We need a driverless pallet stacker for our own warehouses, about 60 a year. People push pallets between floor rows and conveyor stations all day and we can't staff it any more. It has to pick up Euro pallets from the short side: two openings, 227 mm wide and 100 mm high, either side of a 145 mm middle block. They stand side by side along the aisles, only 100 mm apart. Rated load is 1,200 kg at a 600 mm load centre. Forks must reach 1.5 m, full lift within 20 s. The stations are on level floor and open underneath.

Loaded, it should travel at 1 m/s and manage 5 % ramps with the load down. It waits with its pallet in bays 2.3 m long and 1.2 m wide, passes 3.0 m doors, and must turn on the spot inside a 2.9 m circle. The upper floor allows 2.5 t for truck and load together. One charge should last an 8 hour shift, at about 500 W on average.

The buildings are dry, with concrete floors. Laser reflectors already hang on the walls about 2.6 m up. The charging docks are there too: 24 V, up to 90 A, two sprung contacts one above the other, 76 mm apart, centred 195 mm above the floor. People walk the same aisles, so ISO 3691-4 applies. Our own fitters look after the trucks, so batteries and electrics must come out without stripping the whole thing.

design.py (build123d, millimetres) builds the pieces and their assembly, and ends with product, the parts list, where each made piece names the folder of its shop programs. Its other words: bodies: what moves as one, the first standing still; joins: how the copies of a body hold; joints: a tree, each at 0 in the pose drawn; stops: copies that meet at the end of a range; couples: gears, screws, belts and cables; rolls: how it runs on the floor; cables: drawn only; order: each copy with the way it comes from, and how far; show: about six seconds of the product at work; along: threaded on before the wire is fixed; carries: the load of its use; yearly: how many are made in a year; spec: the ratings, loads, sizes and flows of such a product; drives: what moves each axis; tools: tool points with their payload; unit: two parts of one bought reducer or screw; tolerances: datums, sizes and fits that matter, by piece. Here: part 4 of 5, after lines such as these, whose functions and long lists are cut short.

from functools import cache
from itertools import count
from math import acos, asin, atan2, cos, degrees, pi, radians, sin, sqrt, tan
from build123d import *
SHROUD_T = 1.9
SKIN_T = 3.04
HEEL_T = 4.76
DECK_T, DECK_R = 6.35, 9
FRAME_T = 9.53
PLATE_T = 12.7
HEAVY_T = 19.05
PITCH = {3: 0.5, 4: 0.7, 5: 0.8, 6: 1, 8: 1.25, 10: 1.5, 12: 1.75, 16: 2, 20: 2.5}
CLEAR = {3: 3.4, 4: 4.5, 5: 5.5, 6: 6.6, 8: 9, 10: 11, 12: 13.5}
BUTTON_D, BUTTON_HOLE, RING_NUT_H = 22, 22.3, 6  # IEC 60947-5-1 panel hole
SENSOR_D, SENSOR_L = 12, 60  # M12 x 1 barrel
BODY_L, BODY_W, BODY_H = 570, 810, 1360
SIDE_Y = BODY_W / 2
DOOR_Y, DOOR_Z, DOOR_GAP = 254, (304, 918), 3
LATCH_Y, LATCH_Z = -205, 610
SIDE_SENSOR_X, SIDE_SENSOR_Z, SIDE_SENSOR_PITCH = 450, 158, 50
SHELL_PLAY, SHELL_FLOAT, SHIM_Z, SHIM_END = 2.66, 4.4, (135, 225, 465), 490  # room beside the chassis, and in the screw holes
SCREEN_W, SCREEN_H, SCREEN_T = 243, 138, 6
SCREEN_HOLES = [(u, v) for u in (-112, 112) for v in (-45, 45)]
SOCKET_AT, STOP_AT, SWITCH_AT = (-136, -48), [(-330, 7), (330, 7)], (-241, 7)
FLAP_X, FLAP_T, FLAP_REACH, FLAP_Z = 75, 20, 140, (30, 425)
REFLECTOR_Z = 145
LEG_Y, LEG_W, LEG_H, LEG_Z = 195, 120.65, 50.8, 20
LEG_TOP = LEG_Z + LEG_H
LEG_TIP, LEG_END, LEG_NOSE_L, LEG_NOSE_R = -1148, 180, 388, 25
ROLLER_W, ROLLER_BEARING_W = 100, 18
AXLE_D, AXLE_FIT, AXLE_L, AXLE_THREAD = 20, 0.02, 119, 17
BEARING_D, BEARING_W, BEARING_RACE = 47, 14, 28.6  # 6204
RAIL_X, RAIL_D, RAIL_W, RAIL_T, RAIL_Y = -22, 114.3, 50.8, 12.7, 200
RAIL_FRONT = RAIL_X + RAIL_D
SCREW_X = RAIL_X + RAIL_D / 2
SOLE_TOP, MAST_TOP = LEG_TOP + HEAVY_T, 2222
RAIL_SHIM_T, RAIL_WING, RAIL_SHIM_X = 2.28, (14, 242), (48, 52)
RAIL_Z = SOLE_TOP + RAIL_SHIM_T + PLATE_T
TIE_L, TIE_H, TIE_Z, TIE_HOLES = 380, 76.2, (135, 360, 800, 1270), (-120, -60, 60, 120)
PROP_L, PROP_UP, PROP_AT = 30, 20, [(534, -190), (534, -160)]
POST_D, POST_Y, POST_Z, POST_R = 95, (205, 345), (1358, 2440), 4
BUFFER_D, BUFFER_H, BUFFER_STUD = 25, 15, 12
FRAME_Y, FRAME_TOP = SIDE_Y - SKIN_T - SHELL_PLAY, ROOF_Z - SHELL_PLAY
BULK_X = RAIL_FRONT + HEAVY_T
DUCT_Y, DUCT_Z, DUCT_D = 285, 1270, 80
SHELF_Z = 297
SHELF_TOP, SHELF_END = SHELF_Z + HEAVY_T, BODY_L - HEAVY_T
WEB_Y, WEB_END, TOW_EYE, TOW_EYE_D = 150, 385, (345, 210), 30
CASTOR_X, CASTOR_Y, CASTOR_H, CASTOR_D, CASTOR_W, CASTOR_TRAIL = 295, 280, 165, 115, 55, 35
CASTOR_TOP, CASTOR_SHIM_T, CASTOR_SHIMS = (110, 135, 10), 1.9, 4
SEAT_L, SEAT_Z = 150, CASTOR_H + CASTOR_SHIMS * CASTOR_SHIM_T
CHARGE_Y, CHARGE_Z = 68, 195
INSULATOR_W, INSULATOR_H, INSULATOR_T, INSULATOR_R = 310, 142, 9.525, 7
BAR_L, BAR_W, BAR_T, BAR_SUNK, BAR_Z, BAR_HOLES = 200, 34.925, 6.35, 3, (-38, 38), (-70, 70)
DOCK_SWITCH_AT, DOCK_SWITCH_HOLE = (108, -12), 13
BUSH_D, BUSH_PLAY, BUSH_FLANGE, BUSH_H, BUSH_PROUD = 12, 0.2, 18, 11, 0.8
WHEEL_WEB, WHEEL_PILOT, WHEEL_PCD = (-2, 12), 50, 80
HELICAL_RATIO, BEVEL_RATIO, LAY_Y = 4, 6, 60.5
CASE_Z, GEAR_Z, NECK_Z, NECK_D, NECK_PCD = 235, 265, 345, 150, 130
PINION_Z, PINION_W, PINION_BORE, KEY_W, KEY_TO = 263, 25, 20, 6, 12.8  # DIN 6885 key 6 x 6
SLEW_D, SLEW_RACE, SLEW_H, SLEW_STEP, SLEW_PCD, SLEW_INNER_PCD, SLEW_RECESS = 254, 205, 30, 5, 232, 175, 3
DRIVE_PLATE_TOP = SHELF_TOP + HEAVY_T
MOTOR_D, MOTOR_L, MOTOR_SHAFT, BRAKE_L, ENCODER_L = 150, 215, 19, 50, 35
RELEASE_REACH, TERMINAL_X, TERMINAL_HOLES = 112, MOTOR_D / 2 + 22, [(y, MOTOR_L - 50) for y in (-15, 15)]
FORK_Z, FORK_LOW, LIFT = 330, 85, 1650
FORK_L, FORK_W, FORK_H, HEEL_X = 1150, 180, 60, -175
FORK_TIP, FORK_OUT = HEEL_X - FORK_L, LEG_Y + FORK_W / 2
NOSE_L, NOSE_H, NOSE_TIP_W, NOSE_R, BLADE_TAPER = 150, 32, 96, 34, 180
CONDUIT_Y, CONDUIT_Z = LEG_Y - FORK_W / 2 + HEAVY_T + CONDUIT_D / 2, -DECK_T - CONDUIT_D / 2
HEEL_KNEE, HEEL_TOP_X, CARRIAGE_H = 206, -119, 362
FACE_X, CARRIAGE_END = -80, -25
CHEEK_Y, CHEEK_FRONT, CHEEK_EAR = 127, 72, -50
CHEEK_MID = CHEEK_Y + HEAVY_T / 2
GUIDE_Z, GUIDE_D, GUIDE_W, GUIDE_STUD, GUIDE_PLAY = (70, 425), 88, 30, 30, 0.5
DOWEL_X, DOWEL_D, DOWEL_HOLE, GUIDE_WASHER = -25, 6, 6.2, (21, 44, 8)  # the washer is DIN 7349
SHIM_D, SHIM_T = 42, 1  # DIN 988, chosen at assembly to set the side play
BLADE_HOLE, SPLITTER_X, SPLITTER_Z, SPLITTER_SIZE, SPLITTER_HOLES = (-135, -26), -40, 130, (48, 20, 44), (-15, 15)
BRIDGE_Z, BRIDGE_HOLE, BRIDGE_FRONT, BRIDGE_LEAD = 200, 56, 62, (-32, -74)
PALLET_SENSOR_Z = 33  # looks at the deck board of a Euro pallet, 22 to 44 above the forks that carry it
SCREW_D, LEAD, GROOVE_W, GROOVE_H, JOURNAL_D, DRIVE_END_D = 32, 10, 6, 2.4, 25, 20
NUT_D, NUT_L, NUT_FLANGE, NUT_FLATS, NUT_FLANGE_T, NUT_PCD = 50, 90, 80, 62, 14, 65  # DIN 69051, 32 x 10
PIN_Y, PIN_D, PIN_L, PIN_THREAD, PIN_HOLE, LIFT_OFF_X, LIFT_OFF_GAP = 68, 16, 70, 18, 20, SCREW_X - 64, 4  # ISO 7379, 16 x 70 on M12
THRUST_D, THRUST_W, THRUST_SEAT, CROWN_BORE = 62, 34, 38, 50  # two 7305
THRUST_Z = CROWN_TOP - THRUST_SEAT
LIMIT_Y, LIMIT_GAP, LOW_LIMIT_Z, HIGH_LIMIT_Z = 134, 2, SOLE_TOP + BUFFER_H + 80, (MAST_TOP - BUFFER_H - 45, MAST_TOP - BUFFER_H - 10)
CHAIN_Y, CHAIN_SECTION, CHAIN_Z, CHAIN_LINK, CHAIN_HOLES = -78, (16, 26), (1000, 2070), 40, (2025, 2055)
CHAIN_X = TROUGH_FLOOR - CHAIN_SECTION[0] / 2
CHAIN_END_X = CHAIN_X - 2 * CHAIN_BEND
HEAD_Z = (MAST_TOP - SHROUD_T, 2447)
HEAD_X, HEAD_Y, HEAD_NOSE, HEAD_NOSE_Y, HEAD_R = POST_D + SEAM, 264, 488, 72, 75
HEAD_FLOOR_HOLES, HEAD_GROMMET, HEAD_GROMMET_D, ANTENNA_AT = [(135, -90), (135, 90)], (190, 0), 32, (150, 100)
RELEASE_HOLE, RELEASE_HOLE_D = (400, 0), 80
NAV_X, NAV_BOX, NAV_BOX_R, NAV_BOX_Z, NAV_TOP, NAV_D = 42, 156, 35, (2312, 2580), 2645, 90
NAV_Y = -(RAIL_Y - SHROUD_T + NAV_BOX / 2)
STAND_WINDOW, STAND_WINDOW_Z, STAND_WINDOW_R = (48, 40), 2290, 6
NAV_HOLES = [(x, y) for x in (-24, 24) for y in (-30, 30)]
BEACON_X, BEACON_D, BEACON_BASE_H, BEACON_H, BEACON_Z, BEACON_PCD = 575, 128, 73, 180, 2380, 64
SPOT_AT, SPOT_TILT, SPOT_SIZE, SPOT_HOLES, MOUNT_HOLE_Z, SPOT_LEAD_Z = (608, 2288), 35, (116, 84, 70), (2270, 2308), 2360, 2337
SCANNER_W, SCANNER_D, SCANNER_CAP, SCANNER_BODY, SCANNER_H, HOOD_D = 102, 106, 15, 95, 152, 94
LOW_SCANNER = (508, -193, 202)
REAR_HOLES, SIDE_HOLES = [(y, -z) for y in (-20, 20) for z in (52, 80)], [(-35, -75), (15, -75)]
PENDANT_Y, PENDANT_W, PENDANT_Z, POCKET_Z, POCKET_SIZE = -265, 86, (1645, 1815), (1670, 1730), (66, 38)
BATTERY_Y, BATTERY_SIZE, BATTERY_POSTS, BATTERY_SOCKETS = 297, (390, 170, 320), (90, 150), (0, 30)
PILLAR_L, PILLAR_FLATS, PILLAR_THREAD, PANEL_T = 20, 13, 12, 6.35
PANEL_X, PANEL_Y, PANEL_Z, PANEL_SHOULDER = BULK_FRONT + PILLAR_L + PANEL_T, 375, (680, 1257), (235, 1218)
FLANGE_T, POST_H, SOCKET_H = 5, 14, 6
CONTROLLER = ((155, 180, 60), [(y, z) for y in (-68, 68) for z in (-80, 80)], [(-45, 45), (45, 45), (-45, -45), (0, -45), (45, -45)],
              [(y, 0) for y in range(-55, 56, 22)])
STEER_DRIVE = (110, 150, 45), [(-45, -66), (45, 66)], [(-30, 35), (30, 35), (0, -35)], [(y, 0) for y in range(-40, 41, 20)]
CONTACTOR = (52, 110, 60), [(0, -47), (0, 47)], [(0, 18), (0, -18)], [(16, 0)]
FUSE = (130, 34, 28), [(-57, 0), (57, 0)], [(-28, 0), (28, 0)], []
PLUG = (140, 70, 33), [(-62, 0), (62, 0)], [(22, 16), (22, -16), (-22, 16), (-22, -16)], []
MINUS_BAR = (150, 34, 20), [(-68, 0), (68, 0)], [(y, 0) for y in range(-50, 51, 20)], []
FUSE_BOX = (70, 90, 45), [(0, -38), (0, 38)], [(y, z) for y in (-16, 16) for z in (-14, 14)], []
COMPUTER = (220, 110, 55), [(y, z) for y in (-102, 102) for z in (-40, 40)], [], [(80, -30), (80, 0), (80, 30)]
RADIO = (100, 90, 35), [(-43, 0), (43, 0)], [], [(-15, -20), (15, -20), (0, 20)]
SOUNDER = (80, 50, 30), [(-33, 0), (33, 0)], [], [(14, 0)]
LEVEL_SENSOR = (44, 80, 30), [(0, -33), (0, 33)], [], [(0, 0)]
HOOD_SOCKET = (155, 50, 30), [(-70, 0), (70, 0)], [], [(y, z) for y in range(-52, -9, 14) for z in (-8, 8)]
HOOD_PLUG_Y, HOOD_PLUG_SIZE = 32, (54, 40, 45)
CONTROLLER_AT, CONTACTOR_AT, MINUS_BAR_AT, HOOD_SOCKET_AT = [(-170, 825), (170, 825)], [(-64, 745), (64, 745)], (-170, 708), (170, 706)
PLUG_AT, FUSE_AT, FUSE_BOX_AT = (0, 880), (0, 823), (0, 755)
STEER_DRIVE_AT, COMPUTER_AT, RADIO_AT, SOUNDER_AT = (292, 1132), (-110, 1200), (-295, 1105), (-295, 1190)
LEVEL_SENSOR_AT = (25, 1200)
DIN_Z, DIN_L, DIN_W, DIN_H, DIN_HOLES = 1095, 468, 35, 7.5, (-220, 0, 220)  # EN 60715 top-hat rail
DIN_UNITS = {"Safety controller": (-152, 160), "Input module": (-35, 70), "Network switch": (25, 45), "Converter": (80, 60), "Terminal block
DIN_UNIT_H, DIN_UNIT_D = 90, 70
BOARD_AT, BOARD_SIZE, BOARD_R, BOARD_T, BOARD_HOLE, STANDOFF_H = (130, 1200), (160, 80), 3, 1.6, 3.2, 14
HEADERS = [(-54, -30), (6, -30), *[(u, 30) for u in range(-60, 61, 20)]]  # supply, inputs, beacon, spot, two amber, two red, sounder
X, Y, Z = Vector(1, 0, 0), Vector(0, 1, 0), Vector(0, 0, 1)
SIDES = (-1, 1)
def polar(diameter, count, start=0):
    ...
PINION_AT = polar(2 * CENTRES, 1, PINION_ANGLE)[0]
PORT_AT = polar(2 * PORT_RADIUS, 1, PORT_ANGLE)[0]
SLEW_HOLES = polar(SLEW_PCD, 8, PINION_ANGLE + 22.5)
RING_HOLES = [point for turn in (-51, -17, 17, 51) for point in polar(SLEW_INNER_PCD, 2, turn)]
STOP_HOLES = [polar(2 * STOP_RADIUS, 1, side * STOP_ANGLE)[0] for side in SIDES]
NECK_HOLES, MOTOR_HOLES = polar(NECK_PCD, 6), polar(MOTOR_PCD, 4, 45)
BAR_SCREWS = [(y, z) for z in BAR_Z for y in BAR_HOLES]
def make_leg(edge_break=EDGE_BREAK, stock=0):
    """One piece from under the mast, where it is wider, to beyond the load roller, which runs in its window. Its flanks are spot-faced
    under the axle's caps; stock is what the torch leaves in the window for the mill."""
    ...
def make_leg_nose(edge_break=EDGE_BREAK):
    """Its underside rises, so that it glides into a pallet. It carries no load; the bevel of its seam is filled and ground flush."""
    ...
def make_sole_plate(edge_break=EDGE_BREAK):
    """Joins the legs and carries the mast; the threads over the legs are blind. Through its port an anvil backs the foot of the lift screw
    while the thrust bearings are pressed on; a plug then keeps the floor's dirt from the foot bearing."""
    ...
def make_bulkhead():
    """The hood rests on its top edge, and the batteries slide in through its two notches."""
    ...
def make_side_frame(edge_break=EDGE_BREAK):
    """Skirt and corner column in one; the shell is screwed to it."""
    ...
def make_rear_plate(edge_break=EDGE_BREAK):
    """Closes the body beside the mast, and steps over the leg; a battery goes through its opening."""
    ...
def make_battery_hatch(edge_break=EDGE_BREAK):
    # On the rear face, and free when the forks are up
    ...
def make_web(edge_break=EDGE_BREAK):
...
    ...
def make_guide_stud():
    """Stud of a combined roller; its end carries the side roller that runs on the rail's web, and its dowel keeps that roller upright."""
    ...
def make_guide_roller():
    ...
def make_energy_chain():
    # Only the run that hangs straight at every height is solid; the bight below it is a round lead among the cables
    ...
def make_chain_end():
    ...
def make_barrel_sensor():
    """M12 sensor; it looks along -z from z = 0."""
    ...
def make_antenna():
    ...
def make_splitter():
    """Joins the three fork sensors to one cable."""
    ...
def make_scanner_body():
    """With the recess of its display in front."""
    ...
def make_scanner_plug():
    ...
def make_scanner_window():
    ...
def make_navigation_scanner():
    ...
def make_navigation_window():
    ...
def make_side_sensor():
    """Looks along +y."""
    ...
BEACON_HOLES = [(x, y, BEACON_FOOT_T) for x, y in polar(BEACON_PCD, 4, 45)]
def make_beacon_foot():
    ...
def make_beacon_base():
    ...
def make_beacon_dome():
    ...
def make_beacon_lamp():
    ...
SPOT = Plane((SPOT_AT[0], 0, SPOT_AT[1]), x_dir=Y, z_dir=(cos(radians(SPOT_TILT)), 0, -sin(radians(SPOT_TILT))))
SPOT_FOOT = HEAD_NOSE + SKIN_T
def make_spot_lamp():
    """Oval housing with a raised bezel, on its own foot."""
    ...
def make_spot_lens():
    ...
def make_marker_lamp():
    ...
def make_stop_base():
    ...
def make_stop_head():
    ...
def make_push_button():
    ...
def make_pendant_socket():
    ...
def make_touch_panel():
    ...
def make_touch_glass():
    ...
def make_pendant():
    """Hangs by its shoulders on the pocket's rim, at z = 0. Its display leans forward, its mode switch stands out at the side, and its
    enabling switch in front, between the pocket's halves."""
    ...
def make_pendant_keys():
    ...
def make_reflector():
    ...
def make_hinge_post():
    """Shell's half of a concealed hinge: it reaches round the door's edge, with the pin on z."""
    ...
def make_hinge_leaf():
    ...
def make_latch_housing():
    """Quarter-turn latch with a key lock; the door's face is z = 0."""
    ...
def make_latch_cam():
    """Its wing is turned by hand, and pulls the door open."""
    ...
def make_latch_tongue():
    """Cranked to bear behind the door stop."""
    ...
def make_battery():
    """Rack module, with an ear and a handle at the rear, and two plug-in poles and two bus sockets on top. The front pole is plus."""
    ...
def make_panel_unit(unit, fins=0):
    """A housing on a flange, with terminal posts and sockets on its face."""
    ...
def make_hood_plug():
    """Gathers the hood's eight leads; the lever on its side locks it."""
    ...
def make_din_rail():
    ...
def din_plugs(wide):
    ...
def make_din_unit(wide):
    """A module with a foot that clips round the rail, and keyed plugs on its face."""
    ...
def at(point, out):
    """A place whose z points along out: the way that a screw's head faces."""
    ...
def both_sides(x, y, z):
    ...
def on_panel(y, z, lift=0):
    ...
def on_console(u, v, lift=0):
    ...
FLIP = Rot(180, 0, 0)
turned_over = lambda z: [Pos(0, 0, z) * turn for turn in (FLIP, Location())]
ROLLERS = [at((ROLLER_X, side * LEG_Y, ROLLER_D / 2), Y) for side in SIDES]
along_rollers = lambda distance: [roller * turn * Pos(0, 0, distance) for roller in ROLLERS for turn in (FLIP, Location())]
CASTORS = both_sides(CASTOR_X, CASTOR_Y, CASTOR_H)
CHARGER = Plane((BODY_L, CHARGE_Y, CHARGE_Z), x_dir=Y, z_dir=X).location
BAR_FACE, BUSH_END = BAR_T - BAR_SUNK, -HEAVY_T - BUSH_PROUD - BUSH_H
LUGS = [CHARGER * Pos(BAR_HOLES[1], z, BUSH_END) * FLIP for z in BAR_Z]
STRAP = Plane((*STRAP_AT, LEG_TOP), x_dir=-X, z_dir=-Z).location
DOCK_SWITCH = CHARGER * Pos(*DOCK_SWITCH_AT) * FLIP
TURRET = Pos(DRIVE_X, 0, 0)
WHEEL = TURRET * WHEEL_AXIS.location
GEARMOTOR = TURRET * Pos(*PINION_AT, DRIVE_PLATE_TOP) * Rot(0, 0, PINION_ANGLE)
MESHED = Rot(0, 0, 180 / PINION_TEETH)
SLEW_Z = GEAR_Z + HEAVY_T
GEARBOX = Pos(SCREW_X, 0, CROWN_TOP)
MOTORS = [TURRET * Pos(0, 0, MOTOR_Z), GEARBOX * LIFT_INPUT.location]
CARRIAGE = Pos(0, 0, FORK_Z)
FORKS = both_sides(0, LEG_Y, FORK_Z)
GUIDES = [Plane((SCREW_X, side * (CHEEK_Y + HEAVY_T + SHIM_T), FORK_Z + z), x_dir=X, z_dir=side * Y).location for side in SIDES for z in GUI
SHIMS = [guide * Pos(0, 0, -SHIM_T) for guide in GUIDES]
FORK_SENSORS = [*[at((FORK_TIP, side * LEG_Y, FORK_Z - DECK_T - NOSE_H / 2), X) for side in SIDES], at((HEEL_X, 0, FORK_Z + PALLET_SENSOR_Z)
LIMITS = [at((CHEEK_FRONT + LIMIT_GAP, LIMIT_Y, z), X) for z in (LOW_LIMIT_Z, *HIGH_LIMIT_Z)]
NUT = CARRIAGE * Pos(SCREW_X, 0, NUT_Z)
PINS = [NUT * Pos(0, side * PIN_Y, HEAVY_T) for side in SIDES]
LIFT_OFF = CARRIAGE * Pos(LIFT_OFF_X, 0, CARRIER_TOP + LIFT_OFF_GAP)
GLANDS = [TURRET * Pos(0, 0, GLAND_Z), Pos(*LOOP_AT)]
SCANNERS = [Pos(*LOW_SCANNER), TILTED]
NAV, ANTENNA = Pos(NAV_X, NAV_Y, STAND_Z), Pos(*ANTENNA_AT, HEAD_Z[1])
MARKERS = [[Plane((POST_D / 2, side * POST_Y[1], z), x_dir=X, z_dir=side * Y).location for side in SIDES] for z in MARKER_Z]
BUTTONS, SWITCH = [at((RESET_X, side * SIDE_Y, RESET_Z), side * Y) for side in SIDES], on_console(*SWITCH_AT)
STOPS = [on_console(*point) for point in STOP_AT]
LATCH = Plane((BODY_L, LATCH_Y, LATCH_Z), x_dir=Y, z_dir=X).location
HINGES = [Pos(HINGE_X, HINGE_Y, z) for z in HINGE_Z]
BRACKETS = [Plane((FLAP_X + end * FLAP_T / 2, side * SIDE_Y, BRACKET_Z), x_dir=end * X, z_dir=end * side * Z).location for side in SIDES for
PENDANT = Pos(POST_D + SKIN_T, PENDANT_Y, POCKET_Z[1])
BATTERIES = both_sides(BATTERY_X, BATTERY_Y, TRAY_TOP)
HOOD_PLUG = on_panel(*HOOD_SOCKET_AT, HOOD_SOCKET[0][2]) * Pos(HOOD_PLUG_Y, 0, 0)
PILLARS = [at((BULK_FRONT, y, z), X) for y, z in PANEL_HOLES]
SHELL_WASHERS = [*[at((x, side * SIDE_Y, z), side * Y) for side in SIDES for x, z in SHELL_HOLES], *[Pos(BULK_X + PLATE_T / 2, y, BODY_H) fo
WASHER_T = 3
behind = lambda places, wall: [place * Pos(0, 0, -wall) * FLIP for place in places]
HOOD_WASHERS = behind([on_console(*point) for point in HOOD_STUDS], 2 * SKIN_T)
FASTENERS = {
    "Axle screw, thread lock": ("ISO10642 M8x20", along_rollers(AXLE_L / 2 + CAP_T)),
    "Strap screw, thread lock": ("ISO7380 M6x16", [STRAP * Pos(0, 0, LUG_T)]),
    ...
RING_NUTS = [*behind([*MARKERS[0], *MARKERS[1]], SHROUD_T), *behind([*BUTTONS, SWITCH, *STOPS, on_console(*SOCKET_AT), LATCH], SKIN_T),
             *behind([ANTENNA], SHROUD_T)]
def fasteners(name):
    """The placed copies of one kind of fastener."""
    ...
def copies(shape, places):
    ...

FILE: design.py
if __name__ == "__main__":
    assembly = Compound(children=[
        *copies(make_leg(), both_sides(0, LEG_Y, LEG_Z)),  # Leg
        *copies(make_leg_nose(), both_sides(LEG_TIP, LEG_Y, LEG_Z)),  # Leg nose
        Pos(0, 0, LEG_TOP) * make_sole_plate(),  # Sole plate-1
        Pos(BULK_X, 0, 0) * make_bulkhead(),  # Bulkhead-1
        *copies(make_side_frame(), both_sides(0, FRAME_Y - FRAME_T / 2, 0)),  # Side frame
        *copies(make_rear_plate(), [Pos(DECK_T / 2, 0, 0) * Rot(0, 0, turn) for turn in (180, 0)]),  # Rear plate
        *copies(make_web(), both_sides(0, WEB_Y + PLATE_T / 2, 0)),  # Web
        Location() * make_gear_guard(),  # Gear guard-1
        *copies(make_castor_seat(), [seat * Rot(0, 0, turn) for seat, turn in zip(both_sides(CASTOR_X, CASTOR_Y, SEAT_Z), (180, 0))]),  # Castor seat
        Pos(0, 0, SHELF_Z) * make_shelf(),  # Shelf-1
        Pos(SHELF_END, CHARGE_Y, 0) * make_charge_bracket(),  # Charge bracket-1
        Pos(LOW_SCANNER[0] - SCANNER_D / 2, LOW_SCANNER[1], 0) * make_scanner_plate(),  # Scanner plate-1
        *copies(make_load_roller(), ROLLERS),  # Load roller
        *copies(make_bearing_inner(ROLLER_BEARING_W), along_rollers(ROLLER_W / 2 - ROLLER_BEARING_W)),  # Roller bearing inner
        *copies(make_bearing_outer(ROLLER_BEARING_W), along_rollers(ROLLER_W / 2 - ROLLER_BEARING_W)),  # Roller bearing outer
        *copies(make_roller_sleeve(), [roller * Pos(0, 0, ROLLER_BEARING_W - ROLLER_W / 2) for roller in ROLLERS]),  # Roller sleeve
        *copies(make_roller_axle(), ROLLERS),  # Roller axle
        *copies(make_axle_cap(), along_rollers(AXLE_L / 2)),  # Axle cap
        *copies(make_castor_shim(), [castor * Pos(0, 0, k * CASTOR_SHIM_T) for castor in CASTORS for k in range(CASTOR_SHIMS)]),  # Castor shim
        *copies(make_castor_plate(), CASTORS),  # Castor plate
        *copies(make_castor_fork(), CASTORS),  # Castor fork
        *copies(make_castor_arm(), CASTORS),  # Castor arm
        *copies(make_castor_spring(), CASTORS),  # Castor spring
        *copies(make_castor_wheel(), [castor * at((-CASTOR_TRAIL, 0, CASTOR_D / 2 - CASTOR_H), Y) for castor in CASTORS]),  # Castor wheel
        STRAP * make_cable_lug(),  # Earthing strap lug-1
        CHARGER * make_charge_holder(),  # Charge holder-1
        CHARGER * make_charge_insulator(),  # Charge insulator-1
        *copies(make_charge_bar(), [CHARGER * Pos(0, z, BAR_FACE) for z in BAR_Z]),  # Charge bar
        *copies(make_charge_bush(), [CHARGER * Pos(y, z, -HEAVY_T - BUSH_PROUD) for y, z in BAR_SCREWS]),  # Charge bush
        *copies(make_cable_lug(), LUGS),  # Cable lug
        DOCK_SWITCH * make_barrel_sensor(),  # Dock switch-1

        TURRET * make_traction_case(),  # Traction gearbox case-1
        WHEEL * make_traction_hub(),  # Traction gearbox hub-1
        TURRET * Pos(0, LAY_Y, 0) * make_traction_lay_shaft(),  # Traction gearbox lay shaft-1
        TURRET * make_traction_input(),  # Traction gearbox input-1
        WHEEL * make_wheel_core(),  # Drive wheel core-1
        WHEEL * make_wheel_tyre(),  # Drive wheel tyre-1
        TURRET * Pos(0, 0, GEAR_Z) * make_ring_gear(),  # Ring gear-1
        TURRET * Pos(0, 0, SLEW_Z) * make_slew_inner(),  # Slewing bearing inner-1
        TURRET * Pos(0, 0, SLEW_Z + SLEW_STEP) * make_slew_outer(),  # Slewing bearing outer-1
        TURRET * Pos(0, 0, SHELF_TOP) * make_drive_plate(),  # Drive plate-1
        *copies(make_port_plug(), [TURRET * Pos(*PORT_AT, DRIVE_PLATE_TOP), at((SCREW_X, 0, LEG_TOP), -Z)]),  # Port plug
        TURRET * Pos(0, 0, NECK_Z) * make_motor_adaptor(),  # Motor adaptor-1
        MOTORS[0] * make_motor_stator(),  # Traction motor stator-1
        MOTORS[0] * make_motor_rotor(ENCODER_Z[0]),  # Traction motor rotor-1
        MOTORS[0] * Pos(0, 0, MOTOR_L) * make_motor_brake(),  # Traction brake-1
        MOTORS[0] * Pos(0, 0, ENCODER_Z[0]) * make_motor_encoder(),  # Traction encoder-1
        GEARMOTOR * make_steering_motor(),  # Steering gearmotor-1
        GEARMOTOR * MESHED * make_steering_shaft(),  # Steering shaft-1
        GEARMOTOR * Pos(0, 0, STEER_L) * make_steering_encoder(),  # Steering encoder-1
        GEARMOTOR * MESHED * Pos(0, 0, PINION_Z - DRIVE_PLATE_TOP) * make_pinion(),  # Pinion-1
        TURRET * at((*PINION_AT, PINION_Z), -Z) * make_ring(CLEAR[6], 28, 2),  # Pinion washer-1
        *copies(make_steering_stop(), [TURRET * Pos(x, y, DRIVE_PLATE_TOP) for x, y in STOP_HOLES]),  # Steering stop
        TURRET * Pos(0, 0, DRIVE_PLATE_TOP) * make_centre_switch(),  # Centre switch-1
        MOTORS[0] * make_lead_guide(),  # Lead guide-1
        Location() * make_lead_bracket(),  # Lead bracket-1
        *copies(make_gland(), GLANDS),  # Lead gland

        *copies(make_rail(), [Pos(SCREW_X, side * RAIL_Y, RAIL_Z) * Rot(0, 0, 90 + 90 * side) for side in SIDES]),  # Rail
        *copies(make_rail_foot(), turned_over(RAIL_Z - PLATE_T / 2)),  # Rail foot
        *copies(make_rear_foot_shim(), turned_over(SOLE_TOP + RAIL_SHIM_T / 2)),  # Rear foot shim
        *copies(make_front_foot_shim(), turned_over(SOLE_TOP + RAIL_SHIM_T / 2)),  # Front foot shim
        *copies(make_mast_tie(), [Pos(RAIL_FRONT, 0, z) for z in TIE_Z]),  # Mast tie
        Pos(RAIL_FRONT, 0, 0) * make_mast_brow(),  # Mast brow-1
        *copies(make_post_strip(), [Pos(SHROUD_T + DECK_T / 2, 0, 0) * Rot(0, 0, turn) for turn in (180, 0)]),  # Post strip

        *copies(make_post_rest(), [Pos(RAIL_FRONT - DECK_T / 2, 0, 0) * Rot(0, 0, turn) for turn in (180, 0)]),  # Post rest
        Pos(0, 0, MAST_TOP) * make_crown(),  # Crown-1
        *copies(make_buffer(), [at((SCREW_X, side * CHEEK_MID, z), way) for z, way in ((SOLE_TOP, Z), (MAST_TOP, -Z)) for side in SIDES]),  # Lift buffer
        Pos(SCREW_X, 0, SOLE_TOP) * make_foot_housing(),  # Foot housing-1
        Pos(SCREW_X, 0, SCREW_Z) * make_bearing_inner(BEARING_W),  # Foot bearing inner-1
        Pos(SCREW_X, 0, SCREW_Z) * make_bearing_outer(BEARING_W),  # Foot bearing outer-1
        Pos(SCREW_X, 0, 0) * make_ball_screw(),  # Ball screw-1
        NUT * make_ball_nut(),  # Ball nut-1
        NUT * Pos(0, 0, -NUT_FLANGE_T) * make_safety_nut(),  # Safety nut-1
        NUT * make_nut_carrier(),  # Nut carrier-1
        NUT * Pos(0, 0, HEAVY_T) * make_nut_pad(),  # Nut pad-1
        *copies(make_shoulder_screw(), PINS),  # Nut pin
        *copies(make_shoulder_screw(PROP_L), [Pos(x, y, SHELF_TOP) for x, y in PROP_AT]),  # Prop pin
        Pos(SCREW_X, 0, THRUST_Z) * make_ring(JOURNAL_D, 42, THRUST_W),  # Thrust bearing inner-1
        Pos(SCREW_X, 0, THRUST_Z) * make_ring(42.1, THRUST_D, THRUST_W),  # Thrust bearing outer-1
        Pos(SCREW_X, 0, LOCK_Z) * make_nut(JOURNAL_D, 36, LOCK_H),  # Lock nut-1
        GEARBOX * make_lift_case(),  # Lift gearbox case-1
        GEARBOX * make_lift_quill(),  # Lift gearbox quill-1
        MOTORS[1] * make_lift_input(),  # Lift gearbox input-1
        MOTORS[1] * make_motor_stator(),  # Lift motor stator-1
        MOTORS[1] * make_motor_rotor(ENCODER_Z[1]),  # Lift motor rotor-1
        MOTORS[1] * Pos(0, 0, MOTOR_L) * make_motor_brake(),  # Lift brake-1
        MOTORS[1] * Pos(0, 0, MOTOR_L + BRAKE_L) * make_speed_brake_drum(),  # Speed brake drum-1
        MOTORS[1] * Pos(0, 0, MOTOR_L + BRAKE_L) * make_speed_brake_shoes(),  # Speed brake shoes-1
        MOTORS[1] * Pos(0, 0, ENCODER_Z[1]) * make_motor_encoder(),  # Lift encoder-1
        *copies(make_barrel_sensor(), LIMITS),  # Limit switch
        Pos(RAIL_FRONT, CHAIN_Y, 0) * Rot(0, 0, 90) * make_chain_trough(),  # Chain trough-1
        Pos(CHAIN_X, CHAIN_Y, 0) * make_energy_chain(),  # Energy chain-1

        *copies(make_fork_deck(), FORKS),  # Fork deck
        *copies(make_fork_blade(), [fork * Pos(0, side * (FORK_W - HEAVY_T) / 2, 0) for fork in FORKS for side in SIDES]),  # Fork blade
        *copies(make_fork_nose(), [fork * Pos(0, 0, -DECK_T) for fork in FORKS]),  # Fork nose
        *copies(make_conduit(), both_sides(0, CONDUIT_Y, FORK_Z + CONDUIT_Z)),  # Conduit
        CARRIAGE * make_heel_plate(),  # Heel plate-1
        CARRIAGE * Pos(FACE_X, 0, 0) * make_fork_back(),  # Fork back-1
        CARRIAGE * Pos(FACE_X, 0, 0) * make_carriage_face(),  # Carriage face-1
        *copies(make_carriage_end(), both_sides(0, FORK_OUT - DECK_T / 2, FORK_Z)),  # Carriage end
        CARRIAGE * Pos(0, 0, CARRIAGE_H) * make_carriage_cap(),  # Carriage cap-1
        *copies(make_cheek(), both_sides(0, CHEEK_MID, FORK_Z)),  # Cheek
        CARRIAGE * Pos(0, 0, BRIDGE_Z) * make_bridge(),  # Bridge-1
        CARRIAGE * make_chain_bracket(),  # Chain bracket-1
        CARRIAGE * Pos(CHAIN_END_X, CHAIN_Y, 0) * make_chain_end(),  # Chain end-1
        *copies(make_ring(GUIDE_STUD + 0.1, SHIM_D, SHIM_T), SHIMS),  # Guide shim
        *copies(make_ring(*GUIDE_WASHER), behind(SHIMS, HEAVY_T)),  # Guide washer
        *copies(make_guide_stud(), GUIDES),  # Guide stud
        *copies(make_guide_roller(), GUIDES),  # Guide roller
        *copies(make_barrel_sensor(), FORK_SENSORS),  # Fork sensor
        LIFT_OFF * make_barrel_sensor(),  # Lift-off switch-1
        CARRIAGE * Pos(SPLITTER_X, -CHEEK_Y, SPLITTER_Z) * make_splitter(),  # Sensor splitter-1

        Location() * make_right_post(),  # Right post-1
        Location() * make_left_post(),  # Left post-1
        *copies(make_post_back(), [Pos(SHROUD_T / 2, 0, 0) * Rot(0, 0, turn) for turn in (180, 0)]),  # Post back
        Pos(0, 0, POST_Z[1]) * make_post_cap(),  # Post cap-1
        *copies(make_marker_lamp(), MARKERS[0]),  # Amber marker lamp
        *copies(make_marker_lamp(), MARKERS[1]),  # Red marker lamp
        Location() * make_head_wall(),  # Head wall-1
        Pos(0, 0, HEAD_Z[1]) * make_head_lid(),  # Head lid-1
        Pos(0, 0, HEAD_Z[0]) * make_head_floor(),  # Head floor-1
        ANTENNA * make_antenna(),  # Antenna-1
        Pos(*HEAD_GROMMET, HEAD_Z[0]) * make_grommet(HEAD_GROMMET_D, SHROUD_T),  # Floor grommet-1
        Pos(*RELEASE_HOLE, HEAD_Z[0]) * make_blanking_plug(),  # Floor plug-1
        at((HEAD_NOSE - SHROUD_T, 0, SPOT_LEAD_Z), X) * make_grommet(14, SHROUD_T + SKIN_T, 1.2),  # Lamp grommet-1
        Pos(NAV_X, -RAIL_Y, STAND_WINDOW_Z) * Rot(90, 0, 0) * make_grommet(STAND_WINDOW[1], FRAME_T, 1.5, STAND_WINDOW[0]),  # Stand grommet-1
        Location() * make_head_back(),  # Head back-1
        Pos(NAV_X, 0, 0) * make_scanner_stand(),  # Scanner stand-1
        Pos(NAV_X, NAV_Y, 0) * make_scanner_box(),  # Scanner box-1
        Pos(NAV_X, NAV_Y, NAV_BOX_Z[1]) * make_scanner_box_lid(),  # Scanner box lid-1
        NAV * make_navigation_scanner(),  # Navigation scanner-1
        NAV * make_navigation_window(),  # Navigation scanner window-1
        Location() * make_beacon_bracket(),  # Beacon bracket-1
        Pos(BEACON_X, 0, BEACON_Z) * make_beacon_foot(),  # Beacon foot-1
        Pos(BEACON_X, 0, BEACON_Z) * make_beacon_base(),  # Beacon base-1
        Pos(BEACON_X, 0, BEACON_Z) * make_beacon_dome(),  # Beacon dome-1
        Pos(BEACON_X, 0, BEACON_Z) * make_beacon_lamp(),  # Beacon lamp-1
        Location() * make_spot_lamp(),  # Spot lamp-1
        *copies(make_spot_lens(), [SPOT.location * Pos(side * 26, 0, 0) for side in SIDES]),  # Spot lens
        Location() * make_right_tilt_bracket(),  # Right tilt bracket-1
        Location() * make_left_tilt_bracket(),  # Left tilt bracket-1
        *copies(make_scanner_body(), SCANNERS),  # Safety scanner
        *copies(make_scanner_plug(), SCANNERS),  # Safety scanner plug
        *copies(make_scanner_window(), SCANNERS),  # Safety scanner window
        Pos(POST_D, 0, 0) * make_pendant_plate(),  # Pendant plate-1
        *copies(make_pendant_pocket(), [Pos(POST_D + SKIN_T, PENDANT_Y, sum(POCKET_Z) / 2) * turn for turn in (Location(), FLIP)]),  # Pendant pocket
        PENDANT * make_pendant(),  # Pendant-1
        PENDANT * make_pendant_keys(),  # Pendant keypad-1

        *copies(make_shell_side(), both_sides(0, SIDE_Y - SKIN_T / 2, 0)),  # Shell side
        *copies(make_shell_shim(), both_sides(0, FRAME_Y + SHELL_PLAY / 2, 0)),  # Shell shim
        *copies(make_ring(6.4, 17, WASHER_T), [*SHELL_WASHERS, *HOOD_WASHERS]),  # Shell washer
        Location() * make_shell_front(),  # Shell front-1
        on_console(0, 0, -SKIN_T) * make_hood_ledge(),  # Hood ledge-1
        Location() * make_hood(),  # Hood-1
        on_console(0, 0, -SKIN_T) * make_console_frame(),  # Console frame-1
        on_console(0, 0) * make_console_plate(),  # Console plate-1
        on_console(0, 0) * make_touch_panel(),  # Touch panel-1
        on_console(0, 0) * make_touch_glass(),  # Touch panel glass-1
        on_console(*SOCKET_AT) * make_pendant_socket(),  # Pendant socket-1
        *copies(make_stop_base(), STOPS),  # Emergency stop
        *copies(make_stop_head(), STOPS),  # Emergency stop button
        *copies(make_push_button(), BUTTONS),  # Push button
        SWITCH * make_push_button(),  # Power switch-1
        *copies(make_nut(BUTTON_D, 26, RING_NUT_H), RING_NUTS),  # Ring nut
        Pos(BODY_L, 0, 0) * make_door(),  # Door-1
        Pos(BODY_L - SKIN_T, -DOOR_Y - 8, LATCH_Z) * make_door_stop(),  # Door stop-1
        *copies(make_hinge_post(), HINGES),  # Hinge post
        *copies(make_hinge_leaf(), HINGES),  # Hinge leaf
        LATCH * make_latch_housing(),  # Latch housing-1
        LATCH * make_latch_cam(),  # Latch spindle-1
        LATCH * make_latch_tongue(),  # Latch tongue-1
        *copies(make_side_sensor(), [Pos(SIDE_SENSOR_X, side * SIDE_Y, SIDE_SENSOR_Z) * Rot(0, 0, 90 - 90 * side) for side in SIDES]),  # Side sensor
        *copies(make_flap(), [Pos(FLAP_X, side * SIDE_Y, 0) * Rot(0, 0, 90 - 90 * side) for side in SIDES]),  # Flap
        *copies(make_flap_bracket(), BRACKETS),  # Flap bracket
        *copies(make_reflector(), both_sides(FLAP_X + FLAP_T / 2, SIDE_Y + 42, REFLECTOR_Z)),  # Reflector

        *copies(make_battery_tray(), both_sides(0, BATTERY_Y, SHELF_TOP)),  # Battery tray
        *copies(make_battery(), BATTERIES),  # Battery
        *copies(make_battery_hatch(), [Pos(-SHROUD_T / 2, 0, 0) * Rot(0, 0, turn) for turn in (180, 0)]),  # Battery hatch
        *copies(make_grommet(DUCT_D, PLATE_T), [at((BULK_X, side * DUCT_Y, DUCT_Z), X) for side in SIDES]),  # Duct grommet
        *copies(make_pillar(), PILLARS),  # Panel pillar
        Pos(PANEL_X, 0, 0) * make_panel(),  # Panel-1
        *copies(make_panel_unit(CONTROLLER), [on_panel(*point) for point in CONTROLLER_AT]),  # Motor controller
        on_panel(*STEER_DRIVE_AT) * make_panel_unit(STEER_DRIVE),  # Steering controller-1
        *copies(make_panel_unit(CONTACTOR), [on_panel(*point) for point in CONTACTOR_AT]),  # Contactor
        on_panel(*FUSE_AT) * make_panel_unit(FUSE),  # Main fuse-1
        on_panel(*PLUG_AT) * make_panel_unit(PLUG),  # Battery plug-1
        on_panel(*MINUS_BAR_AT) * make_panel_unit(MINUS_BAR),  # Minus bar-1
        on_panel(*FUSE_BOX_AT) * make_panel_unit(FUSE_BOX),  # Branch fuses-1
        on_panel(*COMPUTER_AT) * make_panel_unit(COMPUTER, fins=14),  # Vehicle computer-1
        on_panel(*RADIO_AT) * make_panel_unit(RADIO),  # Radio-1
        on_panel(*SOUNDER_AT) * make_panel_unit(SOUNDER, fins=2),  # Sounder-1
        on_panel(*LEVEL_SENSOR_AT) * make_panel_unit(LEVEL_SENSOR),  # Level sensor-1
        on_panel(*HOOD_SOCKET_AT) * make_panel_unit(HOOD_SOCKET),  # Hood socket-1
        HOOD_PLUG * make_hood_plug(),  # Hood plug-1
        on_panel(0, DIN_Z) * make_din_rail(),  # Mounting rail-1
        on_panel(DIN_UNITS["Safety controller"][0], DIN_Z) * make_din_unit(DIN_UNITS["Safety controller"][1]),  # Safety controller-1
        on_panel(DIN_UNITS["Input module"][0], DIN_Z) * make_din_unit(DIN_UNITS["Input module"][1]),  # Input module-1
        on_panel(DIN_UNITS["Network switch"][0], DIN_Z) * make_din_unit(DIN_UNITS["Network switch"][1]),  # Network switch-1
        on_panel(DIN_UNITS["Converter"][0], DIN_Z) * make_din_unit(DIN_UNITS["Converter"][1]),  # Converter-1
        on_panel(DIN_UNITS["Terminal block"][0], DIN_Z) * make_din_unit(DIN_UNITS["Terminal block"][1]),  # Terminal block-1
        on_panel(*BOARD_AT, STANDOFF_H - PANEL_T) * make_lamp_board(),  # Lamp board-1

        *fasteners("Axle screw, thread lock"),  # Axle screw, thread lock
        *fasteners("Strap screw, thread lock"),  # Strap screw, thread lock
        *fasteners("Castor screw, thread lock"),  # Castor screw, thread lock
        *fasteners("Low scanner screw, thread lock"),  # Low scanner screw, thread lock
        *fasteners("Bar screw"),  # Bar screw
        *fasteners("Bar nut"),  # Bar nut
        *fasteners("Dock switch nut"),  # Dock switch nut
        *fasteners("Charge plate screw, thread lock"),  # Charge plate screw, thread lock
        *fasteners("Wheel nut"),  # Wheel nut
        *fasteners("Turret screw"),  # Turret screw
        *fasteners("Slewing ring screw"),  # Slewing ring screw
        *fasteners("Adaptor screw"),  # Adaptor screw
        *fasteners("Traction motor screw"),  # Traction motor screw
        *fasteners("Pinion screw, thread lock"),  # Pinion screw, thread lock
        *fasteners("Gearmotor screw"),  # Gearmotor screw
        *fasteners("Stop screw"),  # Stop screw
        *fasteners("Drive plate bolt"),  # Drive plate bolt
        *fasteners("Centre switch screw"),  # Centre switch screw
        *fasteners("Lead guide screw"),  # Lead guide screw
        *fasteners("Lead bracket screw"),  # Lead bracket screw
        *fasteners("Mast bolt"),  # Mast bolt
        *fasteners("Rail foot screw, thread lock"),  # Rail foot screw, thread lock
        *fasteners("Foot screw"),  # Foot screw
        *fasteners("Fork bolt"),  # Fork bolt
        *fasteners("Guide nut"),  # Guide nut
        *fasteners("Fork sensor nut"),  # Fork sensor nut
        *fasteners("Splitter screw"),  # Splitter screw
        *fasteners("Ball nut screw"),  # Ball nut screw
        *fasteners("Lift-off switch nut"),  # Lift-off switch nut
        *fasteners("Crown bolt"),  # Crown bolt
        *fasteners("Crown screw"),  # Crown screw
        *fasteners("Gearbox bolt"),  # Gearbox bolt
        *fasteners("Lift motor screw"),  # Lift motor screw
        *fasteners("Limit switch nut"),  # Limit switch nut
        *fasteners("Trough screw"),  # Trough screw
        *fasteners("Chain screw"),  # Chain screw
        *fasteners("Chain end screw"),  # Chain end screw
        *fasteners("Tilt scanner screw, thread lock"),  # Tilt scanner screw, thread lock
        *fasteners("Tilt bracket screw, thread lock"),  # Tilt bracket screw, thread lock
        *fasteners("Navigation scanner screw, thread lock"),  # Navigation scanner screw, thread lock
        *fasteners("Stand screw, thread lock"),  # Stand screw, thread lock
        *fasteners("Box screw"),  # Box screw
        *fasteners("Post screw"),  # Post screw
        *fasteners("Head back screw"),  # Head back screw
        *fasteners("Head screw, thread lock"),  # Head screw, thread lock
        *fasteners("Beacon screw"),  # Beacon screw
        *fasteners("Lamp screw, thread lock"),  # Lamp screw, thread lock
        *fasteners("Clinch nut"),  # Clinch nut
        *fasteners("Head nut"),  # Head nut
        *fasteners("Pendant screw"),  # Pendant screw
        *fasteners("Console stud"),  # Console stud
        *fasteners("Console nut"),  # Console nut
        *fasteners("Hood stud"),  # Hood stud
        *fasteners("Hood nut"),  # Hood nut
        *fasteners("Touch panel screw"),  # Touch panel screw
        *fasteners("Shell screw"),  # Shell screw
        *fasteners("Side sensor screw"),  # Side sensor screw
        *fasteners("Flap bracket screw"),  # Flap bracket screw
        *fasteners("Flap screw"),  # Flap screw
        *fasteners("Flap nut"),  # Flap nut
        *fasteners("Battery screw"),  # Battery screw
        *fasteners("Hatch screw"),  # Hatch screw
        *fasteners("Tray screw"),  # Tray screw
        *fasteners("Panel screw"),  # Panel screw
        *fasteners("Unit screw"),  # Unit screw
        *fasteners("Rail screw"),  # Rail screw
        *fasteners("Standoff"),  # Standoff
        *fasteners("Board screw"),  # Board screw
    ])


# ---- The product

WHITE, BLACK, ZINC = "#e4e4e0 paint", "#202124 paint", "zinc steel"
S235, S355, DC01 = "mild steel S235", "structural steel S355", "steel DC01"


def made(material, finish, *names):
    return {name: {"folder": name.lower().replace(" ", "_"), "material": material, "finish": finish} for name in names}


def bought(title, parts):
    """One bought unit: each of its parts with finish, material, grams and threads."""
    return {name: {"bought": title, "finish": finish, "material": material, "grams": grams, **({"threads": sum(threads, [])} if threads else {})}
            for name, (finish, material, grams, *threads) in parts.items()}


def thread(size, starts, way, depth, male=False, pitch=None):
    return [{"male": male, "d": size, "pitch": pitch or PITCH[size], "from": list(Vector(start)), "to": list(Vector(start) + way * depth)} for start in starts]


def every(name, count=None):
    return [f"{name}-{k + 1}" for k in range(count or len(FASTENERS[name][1]))]


STEEL, ALLOY, PLASTIC = "steel", "aluminium", "PC-ABS"
ORIGIN = [(0, 0, 0)]
neck = lambda length: thread(BUTTON_D, ORIGIN, -Z, length, True, 1.5)
barrel = thread(SENSOR_D, ORIGIN, Z, SENSOR_L, True, 1)

PIECES = {
    **made(S355, WHITE, "Leg", "Leg nose", "Sole plate", "Bulkhead", "Side frame", "Web", "Castor seat", "Shelf", "Scanner plate"),
    **made(S235, WHITE, "Rear plate", "Charge bracket", "Gear guard"),
    **made(S355, BLACK, "Rail", "Rail foot", "Mast tie", "Mast brow", "Crown", "Fork deck", "Fork blade", "Fork nose", "Heel plate", "Fork back",
           "Carriage face", "Cheek", "Bridge", "Nut carrier", "Drive plate", "Motor adaptor", "Scanner stand"),
    **made(S235, BLACK, "Post strip", "Post rest", "Carriage end", "Carriage cap", "Chain bracket", "Conduit", "Flap bracket"),
    **made(DC01, WHITE, "Shell side", "Shell front", "Hood", "Hood ledge", "Console frame", "Console plate", "Door", "Door stop", "Left post", "Right post",
           "Post back", "Post cap", "Head wall", "Head lid", "Head floor", "Scanner box", "Scanner box lid", "Battery hatch"),
    **made(DC01, BLACK, "Head back", "Left tilt bracket", "Right tilt bracket", "Pendant plate", "Pendant pocket", "Battery tray", "Lead guide",
           "Lead bracket"),
    **made(DC01, ZINC, "Beacon bracket", "Shell shim", "Castor shim", "Rear foot shim", "Front foot shim"),
    **made("aluminium 6063-T6", BLACK, "Chain trough"),
    **made("aluminium 5052-H32", ALLOY, "Panel"),
    **made("steel C45", "blackened steel", "Roller axle"),
    **made("alloy steel 42CrMo4", "blackened steel", "Ring gear", "Pinion"),
    **made("free-cutting steel 11SMnPb30", ZINC, "Axle cap", "Roller sleeve", "Foot housing", "Steering stop"),
    **made("acetal (POM)", "#e4e4e0 plastic", "Charge holder"),
    **made("phenolic laminate", "#2fa57a plastic", "Charge insulator"),
    **made("copper", "copper", "Charge bar", "Charge bush"),
    **made("rubber EPDM", "black rubber", "Flap"),
    **made("rubber NBR", "black rubber", "Nut pad"),
    **made("FR4", "green", "Lamp board"),
    **{name: {"bought": standard} for name, (standard, _) in FASTENERS.items()},
    **{name: {"bought": "BEARING 6204"} for name in ("Foot bearing inner", "Foot bearing outer")},
    **bought("sealed double-row ball bearing 4204, 20 x 47 x 18", {"Roller bearing inner": (STEEL, STEEL, 50), "Roller bearing outer": (STEEL, STEEL, 90)}),
    **bought("Vulkollan load roller 85 x 100 on a steel core, 1200 kg", {"Load roller": ("#8a6f5c plastic", STEEL, 1900)}),
    # Each castor is shimmed until it just touches the floor. It yields from 350 N and is solid 12 mm higher, at 950 N. The crest of a 5 % slope takes
    # 3.5 mm of that, a dip in the floor 3 and tread wear 2: the pair then bears 1.55 kN, and laden the drive wheel keeps 2.5 kN or more.
    **bought("sprung stabiliser castor 115 x 55, 400 kg, 12 mm of travel, preloaded to 350 N, 50 N/mm, with end stops", {
        "Castor plate": (ZINC, STEEL, 1100), "Castor fork": (ZINC, STEEL, 1200), "Castor arm": (ZINC, STEEL, 700),
        "Castor spring": ("#c87828 rubber", "rubber polyurethane", 12), "Castor wheel": ("#4a382c plastic", "TPU", 1400)}),
    **bought("polyurethane drive wheel 230 x 75, five holes on 80",
             {"Drive wheel core": (BLACK, "cast iron", 4900), "Drive wheel tyre": ("#4a382c rubber", "TPU", 1200)}),
    **bought("helical-bevel wheel gearbox 24:1, 450 N m, with tapered roller bearings and lip seal", {
        "Traction gearbox case": ("#3a3d40 paint", "cast iron", 17000, thread(8, [(x, y, GEAR_Z) for x, y in RING_HOLES], -Z, 19),
                                  thread(8, [(x, y, NECK_Z) for x, y in NECK_HOLES], -Z, 19)),
        "Traction gearbox hub": (STEEL, STEEL, 2900, thread(12, [(x, y, 0) for x, y in polar(WHEEL_PCD, 5)], -Z, 18, True)),
        "Traction gearbox lay shaft": (STEEL, STEEL, 1100), "Traction gearbox input": (STEEL, STEEL, 600)}),
    **bought("sealed four-point slewing bearing 150 x 254 x 35", {
        "Slewing bearing inner": (STEEL, STEEL, 3500), "Slewing bearing outer": (STEEL, STEEL, 4500, thread(8, SLEW_HOLES, Z, SLEW_H))}),
    **bought("AC traction motor 24 V 1.5 kW 2400 rpm with spring-applied brake 16 N m, release lever and two-channel safety encoder", {
        "Traction motor stator": ("#3a3d40 paint", STEEL, 12000, thread(5, [(TERMINAL_X, y, z) for y, z in TERMINAL_HOLES], -X, 12)),
        "Traction motor rotor": (STEEL, STEEL, 6000), "Traction brake": (ZINC, STEEL, 3200), "Traction encoder": ("black plastic", ALLOY, 250)}),

    **bought("geared steering motor 24 V 200 W 3000 rpm, planetary 60:1, with multi-turn absolute safety encoder", {
        "Steering gearmotor": ("#3a3d40 paint", STEEL, 3800), "Steering encoder": ("black plastic", ALLOY, 180),
        "Steering shaft": (STEEL, STEEL, 500, thread(6, [(0, 0, PINION_Z + 1 - DRIVE_PLATE_TOP)], Z, 16))}),
    **bought("shaft end washer 6.6 x 28 x 2", {"Pinion washer": (ZINC, STEEL, 9)}),
    **bought("rubber buffer 25 x 15 on an M8 stud", {"Lift buffer": ("black rubber", "rubber NR", 22, thread(8, ORIGIN, -Z, BUFFER_STUD, True))}),
    **bought("ball screw 32 x 10 with flanged nut DIN 69051, safety nut and wipers", {
        "Ball screw": (STEEL, STEEL, 12500, thread(JOURNAL_D, [(0, 0, LOCK_Z - 2)], Z, LOCK_H + 4, True, 1.5)), "Ball nut": (STEEL, STEEL, 950),
        "Safety nut": ("bronze", "phosphor bronze", 650)}),
    **bought("shoulder screw ISO 7379, 16 x 70 on M12", {"Nut pin": ("blackened steel", STEEL, 160, thread(12, ORIGIN, -Z, PIN_THREAD, True))}),
    **bought("shoulder screw ISO 7379, 16 x 30 on M12, 12.9", {"Prop pin": ("blackened steel", STEEL, 98, thread(12, ORIGIN, -Z, PIN_THREAD, True))}),
    **bought("matched pair of angular contact ball bearings 7305, 25 x 62 x 34",
             {"Thrust bearing inner": (STEEL, STEEL, 180), "Thrust bearing outer": (STEEL, STEEL, 280)}),
    **bought("self-locking hexagon nut M25 x 1.5", {"Lock nut": ("blackened steel", STEEL, 60, thread(JOURNAL_D, ORIGIN, Z, LOCK_H, pitch=1.5))}),
    **bought("spiral bevel gearbox 4:1, 80 N m, hollow output", {
        "Lift gearbox case": (BLACK, ALLOY, 5500, thread(8, [LIFT_INPUT.from_local_coords((u, v, 0)) for u, v in MOTOR_HOLES], -X, 16)),
        "Lift gearbox quill": (STEEL, STEEL, 1300), "Lift gearbox input": (STEEL, STEEL, 200)}),
    **bought("AC lift motor 24 V 2.2 kW 2880 rpm with spring-applied brake 16 N m, release lever, centrifugal brake and multi-turn absolute safety encoder", {
        "Lift motor stator": ("#3a3d40 paint", STEEL, 12000), "Lift motor rotor": (STEEL, STEEL, 6150), "Lift brake": (ZINC, STEEL, 3200),
        "Speed brake drum": (ZINC, STEEL, 1050), "Speed brake shoes": (STEEL, STEEL, 900), "Lift encoder": ("black plastic", ALLOY, 250)}),
    # The catalogue's roller has a weld-on stub; this one has a threaded stud, so that it can be shimmed and changed
    **bought("combined radial and side roller bearing 88 on an M20 stud with dowel", {
        "Guide stud": (STEEL, STEEL, 780, thread(20, [(0, 0, 1 - HEAVY_T)], -Z, 37, True)), "Guide roller": (STEEL, STEEL, 900)}),
    **bought("shim ring DIN 988, 30 x 42 x 1", {"Guide shim": (STEEL, STEEL, 5)}),
    **bought("heavy washer DIN 7349, 21 x 44 x 8", {"Guide washer": (ZINC, STEEL, 74)}),
    **bought("heavy washer DIN 7349, 6.4 x 17 x 3", {"Shell washer": (ZINC, STEEL, 5)}),
    **bought("inductive safety limit switch M12, 24 V", {"Limit switch": ("chrome", "brass", 35, barrel)}),
    **bought("inductive safety switch M12, 24 V, range 6", {"Lift-off switch": ("chrome", "brass", 35, barrel)}),
    **bought("coded magnetic safety switch M12, 24 V, range 8", {"Dock switch": ("black plastic", "PBT-GF30", 20, barrel)}),
    **bought("flat inductive switch 40 x 20 x 8, 24 V", {"Centre switch": ("#f0c814 plastic", PLASTIC, 25)}),
    **bought("photoelectric sensor M12, 24 V", {"Fork sensor": ("chrome", "brass", 35, barrel)}),
    **bought("three-way sensor splitter box", {"Sensor splitter": ("#f0c814 plastic", PLASTIC, 70)}),
    **bought("energy chain 16 x 26, radius 38", {"Energy chain": ("black plastic", "PA6-GF30", 350)}),
    **bought("end link 16 x 26 with strain relief", {"Chain end": ("black plastic", "PA6-GF30", 20)}),
    **bought("safety laser scanner 270 degrees, 24 V 6 W", {
        "Safety scanner": ("#f0c814 paint", ALLOY, 950, thread(5, [(-SCANNER_D / 2, y, z) for y, z in REAR_HOLES], X, 9),
                           *[thread(5, [(x, side * SCANNER_W / 2, z) for x, z in SIDE_HOLES], -side * Y, 9) for side in SIDES]),
        "Safety scanner plug": ("black plastic", PLASTIC, 130), "Safety scanner window": ("black plastic", "PC", 120)}),
    **bought("navigation laser scanner, 24 V 10 W", {
        "Navigation scanner": ("#2a5a9a paint", ALLOY, 950, thread(5, NAV_HOLES, Z, 9)), "Navigation scanner window": ("black plastic", "PC", 150)}),
    **bought("infrared obstacle sensor, 24 V 2 W", {"Side sensor": ("black plastic", PLASTIC, 190)}),
    **bought("amber LED beacon 24 V 10 W", {
        "Beacon foot": ("black plastic", PLASTIC, 60), "Beacon base": ("#f0941e plastic", PLASTIC, 360, thread(5, BEACON_HOLES, Z, 15)),
        "Beacon dome": ("#e87a10 plastic", "PC", 140), "Beacon lamp": ("chrome", PLASTIC, 70)}),
    **bought("blue LED spot lamp 24 V 10 W", {
        "Spot lamp": (BLACK, ALLOY, 600, thread(6, [(SPOT_FOOT, 0, z) for z in SPOT_HOLES], X, 12)), "Spot lens": ("#7fb0ff plastic", "PC", 10)}),
    **bought("amber LED marker lamp 24 V 1 W", {"Amber marker lamp": ("#8a5410 plastic", "PC", 25, neck(14))}),
    **bought("red LED marker lamp 24 V 1 W", {"Red marker lamp": ("#8c1420 plastic", "PC", 25, neck(14))}),
    **bought("emergency stop button 22 mm, two break contacts",
             {"Emergency stop": ("#f0d020 plastic", PLASTIC, 45, neck(18)), "Emergency stop button": ("#c8201e plastic", PLASTIC, 15)}),
    **bought("lit push button 22 mm, 24 V", {"Push button": ("chrome", "stainless steel", 35, neck(18))}),
    **bought("latching power switch 22 mm, 24 V 10 A", {"Power switch": ("chrome", "stainless steel", 35, neck(18))}),
    **bought("eight-pole socket with plug, 22 mm", {"Pendant socket": ("black plastic", PLASTIC, 40, neck(18))}),
    **bought("panel nut M22 x 1.5", {"Ring nut": ("chrome", "brass", 10, thread(BUTTON_D, ORIGIN, Z, RING_NUT_H, pitch=1.5))}),
    **bought("touch panel 7 inch with keys, 24 V 10 W", {
        "Touch panel": ("#34383a plastic", ALLOY, 1100, thread(5, SCREEN_HOLES, Z, SCREEN_T - 0.5)),
        "Touch panel glass": ("#cfe8d8 plastic", "glass", 60)}),
    **bought("hand-held control pendant, 24 V", {"Pendant": ("black plastic", PLASTIC, 300), "Pendant keypad": ("#d8d8d4 plastic", "silicone", 5)}),
    **bought("self-adhesive reflector 60 x 36", {"Reflector": ("white plastic", "acrylic", 4)}),
    **bought("concealed weld-on hinge", {"Hinge post": (WHITE, STEEL, 95), "Hinge leaf": (WHITE, STEEL, 45)}),
    **bought("quarter-turn cam latch 22 mm with wing handle", {
        "Latch housing": ("black plastic", "zinc", 90, neck(18)), "Latch spindle": ("black plastic", "zinc", 50),
        "Latch tongue": (ZINC, STEEL, 30)}),
    **bought("LiFePO4 battery 12.8 V 180 Ah in a steel case, with protection board, thermistors, charge counter and isolated CAN",
             {"Battery": ("#2c3e58 paint", STEEL, 34000)}),
    **bought("AC motor controller 24 V 250 A with key input, precharge, brake output and safe torque off", {"Motor controller": ("black plastic", ALLOY, 1700)}),
    **bought("steering controller 24 V 40 A with key input, precharge and safe torque off", {"Steering controller": ("black plastic", ALLOY, 700)}),
    **bought("contactor 24 V 200 A with coil suppressor and mirror contact", {"Contactor": ("#8a8c8e plastic", "PBT-GF30 V0", 550)}),
    **bought("fuse 200 A in its holder", {"Main fuse": ("#b06a28 plastic", "PBT-GF30 V0", 150)}),
    **bought("two-pole battery plug and socket 350 A", {"Battery plug": ("#c8201e plastic", "PC V0", 550)}),
    **bought("interface module with a keyed 32-pole plug, 10 A, with Ethernet insert and locking lever",
             {"Hood socket": ("#9a9c9e plastic", "PA6 V0", 220), "Hood plug": ("#9a9c9e paint", ALLOY, 160)}),
    **bought("busbar 300 A with six studs on an insulating base", {"Minus bar": ("black plastic", "PBT-GF30 V0", 350)}),
    **bought("fanless vehicle computer 24 V 30 W", {"Vehicle computer": (ALLOY, ALLOY, 1500)}),
    **bought("wireless client 24 V 5 W", {"Radio": ("#505860 paint", ALLOY, 350)}),
    **bought("puck antenna 2.4 and 5 GHz on an M22 stud", {"Antenna": ("white plastic", PLASTIC, 50, neck(18))}),
    **bought("split cable gland insert 42, for three leads of 10 and three of 5", {"Lead gland": ("black rubber", "rubber EPDM", 25)}),
    **bought("rubber stopper 30 with a knob", {"Port plug": ("black rubber", "rubber NBR", 16)}),
    **bought("antistatic earthing strap, conductive rubber cord 8 with a crimped lug for M6", {"Earthing strap lug": ("chrome", "copper", 22)}),
    **bought("blanking grommet 80", {"Floor plug": ("white rubber", "rubber EPDM", 18)}),
    **bought("tinned copper cable lug 35 mm2 for M6", {"Cable lug": ("chrome", "copper", 14)}),
    **bought("hexagon pillar M8 x 20", {"Panel pillar": (ZINC, STEEL, 22, thread(8, ORIGIN, -Z, PILLAR_THREAD, True),
                                                         thread(8, [(0, 0, PILLAR_L)], -Z, PILLAR_THREAD))}),
    **bought("cable grommet 80", {"Duct grommet": ("black rubber", "rubber EPDM", 14)}),
    **bought("cable grommet 32", {"Floor grommet": ("black rubber", "rubber EPDM", 3)}),
    **bought("cable grommet 14", {"Lamp grommet": ("black rubber", "rubber EPDM", 1)}),
    **bought("cable grommet 48 x 40", {"Stand grommet": ("black rubber", "rubber EPDM", 4)}),
    **bought("sounder 24 V 2 W", {"Sounder": ("black plastic", PLASTIC, 80)}),
    **bought("two-axis safety inclinometer 24 V 1 W with two switching outputs", {"Level sensor": ("#f0c814 plastic", PLASTIC, 120)}),
    **bought("top-hat rail EN 60715, 35 x 7.5", {"Mounting rail": (ZINC, STEEL, 160)}),
    **bought("safety controller 24 V 10 W with motion monitor for three axes and Ethernet, rail clip", {"Safety controller": ("#f0c814 plastic", PLASTIC, 750)}),
    **bought("CAN input and output module 24 V 3 W, rail clip", {"Input module": ("#9a9c9e plastic", PLASTIC, 220)}),
    **bought("Ethernet switch 24 V 4 W, rail clip", {"Network switch": ("#505860 plastic", PLASTIC, 250)}),
    **bought("twin holder with fuses 30 A and 10 A", {"Branch fuses": ("#9a9c9e plastic", "PA6 V0", 130)}),
    **bought("isolated converter 24 V to 24 V 240 W, rail clip", {"Converter": (ALLOY, ALLOY, 650)}),
    **bought("fused terminal block 24 V, rail clip", {"Terminal block": ("#9a9c9e plastic", "PA6 V0", 350)}),
}
# Fine threads for the M12 sensors
for name, starts, way, depth in (("Bulkhead", [(0, LIMIT_Y, LOW_LIMIT_Z)], X, PLATE_T), ("Mast brow", [(0, LIMIT_Y, z) for z in HIGH_LIMIT_Z], X, HEAVY_T),
                                 ("Fork nose", [(FORK_TIP, 0, -NOSE_H / 2)], X, HEEL_T), ("Heel plate", [(HEEL_X, 0, PALLET_SENSOR_Z)], X, HEEL_T),
                                 ("Bridge", [(LIFT_OFF_X, 0, 0)], Z, HEAVY_T),
                                 ("Charge holder", [(*DOCK_SWITCH_AT, -HEAVY_T)], Z, HEAVY_T - INSULATOR_T)):
    PIECES[name]["threads"] = thread(SENSOR_D, starts, way, depth, pitch=1)


def lead(diameter, finish, *path, bend=3.2):
    """A cable along a path of points, each on the frame or given as (body, point), with its corners rounded."""
    stations = [(p[0], Vector(p[1])) if isinstance(p, tuple) and isinstance(p[0], str) else ("frame", Vector(p)) for p in path]
    legs = [b - a for (_, a), (_, b) in zip(stations, stations[1:])]
    through = [(*stations[0], legs[0])]
    for k, ((body, corner), before, after) in enumerate(zip(stations[1:], legs, legs[1:])):
        room = min(before.length * (0.9 if k == 0 else 0.48), after.length * (0.9 if k == len(legs) - 2 else 0.48))
        reach = min(bend * diameter * max(tan(radians(before.get_angle(after)) / 2), 0.4), room)
        through += [(body, corner - before.normalized() * reach, before), (body, corner + after.normalized() * reach, after)]
    through.append((*stations[-1], legs[-1]))
    return {"d": diameter, "finish": finish, "through": [[body, [round(v, 2) for v in point], [round(v, 3) for v in way.normalized()]]
                                                         for body, point, way in through]}


def post(unit, place, k):
    (_, _, deep), _, posts, _ = unit
    return PANEL_X + deep + POST_H, place[0] + posts[k][0], place[1] + posts[k][1]


def socket(unit, place, k=0):
    (_, _, deep), _, _, sockets = unit
    return PANEL_X + deep + SOCKET_H, place[0] + sockets[k][0], place[1] + sockets[k][1]


FREE_PLUGS = {name: count() for name in DIN_UNITS}


def clamp(name):
    """The next free plug on the face of a rail module: each takes one lead."""
    u, v = din_plugs(DIN_UNITS[name][1])[next(FREE_PLUGS[name])]
    return PANEL_X + DIN_UNIT_D + SOCKET_H, DIN_UNITS[name][0] + u, DIN_Z + v


def header(k):
    """The top of the k-th header on the lamp board."""
    return PANEL_X + STANDOFF_H - PANEL_T + BOARD_T, BOARD_AT[0] + HEADERS[k][0], BOARD_AT[1] + HEADERS[k][1]


def off(terminal, layer):
    """From a terminal on the panel straight out to a layer of the harness."""
    return [terminal, (layer, *terminal[1:])]


def link(diameter, finish, a, b, layer):
    """From terminal to terminal across the panel."""
    square = min(abs(a[1] - b[1]), abs(a[2] - b[2])) > 7 * diameter
    return lead(diameter, finish, *off(a, layer), *[(layer, a[1], b[2])] * square, *off(b, layer)[::-1])


def duct(terminal, layer, side, lane):
    """From a terminal through the bulkhead into a post; the lane is (x, y offset, z offset)."""
    x, y, z = lane[0], side * DUCT_Y + lane[1], DUCT_Z + lane[2]
    return [*off(terminal, layer), (layer, y, z - 60), (layer, y, z), (x, y, z)]


def to_head(terminal, k):
    """Up the right post, through the stand's window and inward over the crown."""
    x, high = 25 + 11 * (k % 4), STAND_WINDOW_Z - 9 + 10 * (k // 4)
    way = duct(terminal, SIGNAL_X, -1, (x, -18 + 9 * (k % 5), -10 + 12 * (k // 5)))
    return [*way, (x, way[-1][1], high), (x, -170 + 6 * k, high)]


def from_back(place, depth):
    """Out of the back of a control in the shell."""
    return [(place * Pos(0, 0, -depth - more)).position for more in (0, 25)]


def from_hood(k, diameter, finish, place, depth, terminal):
    """From a control in the hood, over the traction arch and down the left side to the hood's plug; and on from its socket."""
    end = (HOOD_PLUG * Pos(8 * (k // 2) - 12, 8 * (k % 2) - 4, HOOD_PLUG_SIZE[2])).position
    x, high = HOOD_X - 8 * (k % 2), HOOD_Z - 8 * (k // 2)
    return [lead(diameter, finish, *from_back(place, depth), (x, end.Y - 60, high), (x, end.Y, high), *off(tuple(end), x)[::-1]),
            link(diameter, finish, socket(HOOD_SOCKET, HOOD_SOCKET_AT, k), terminal, SIGNAL_X)]


def from_below(point, terminal, layer, height):
    """Up from a hole in the shelf and back over the batteries."""
    return [(*point, height), (layer, point[1], height), *off(terminal, layer)[::-1]]
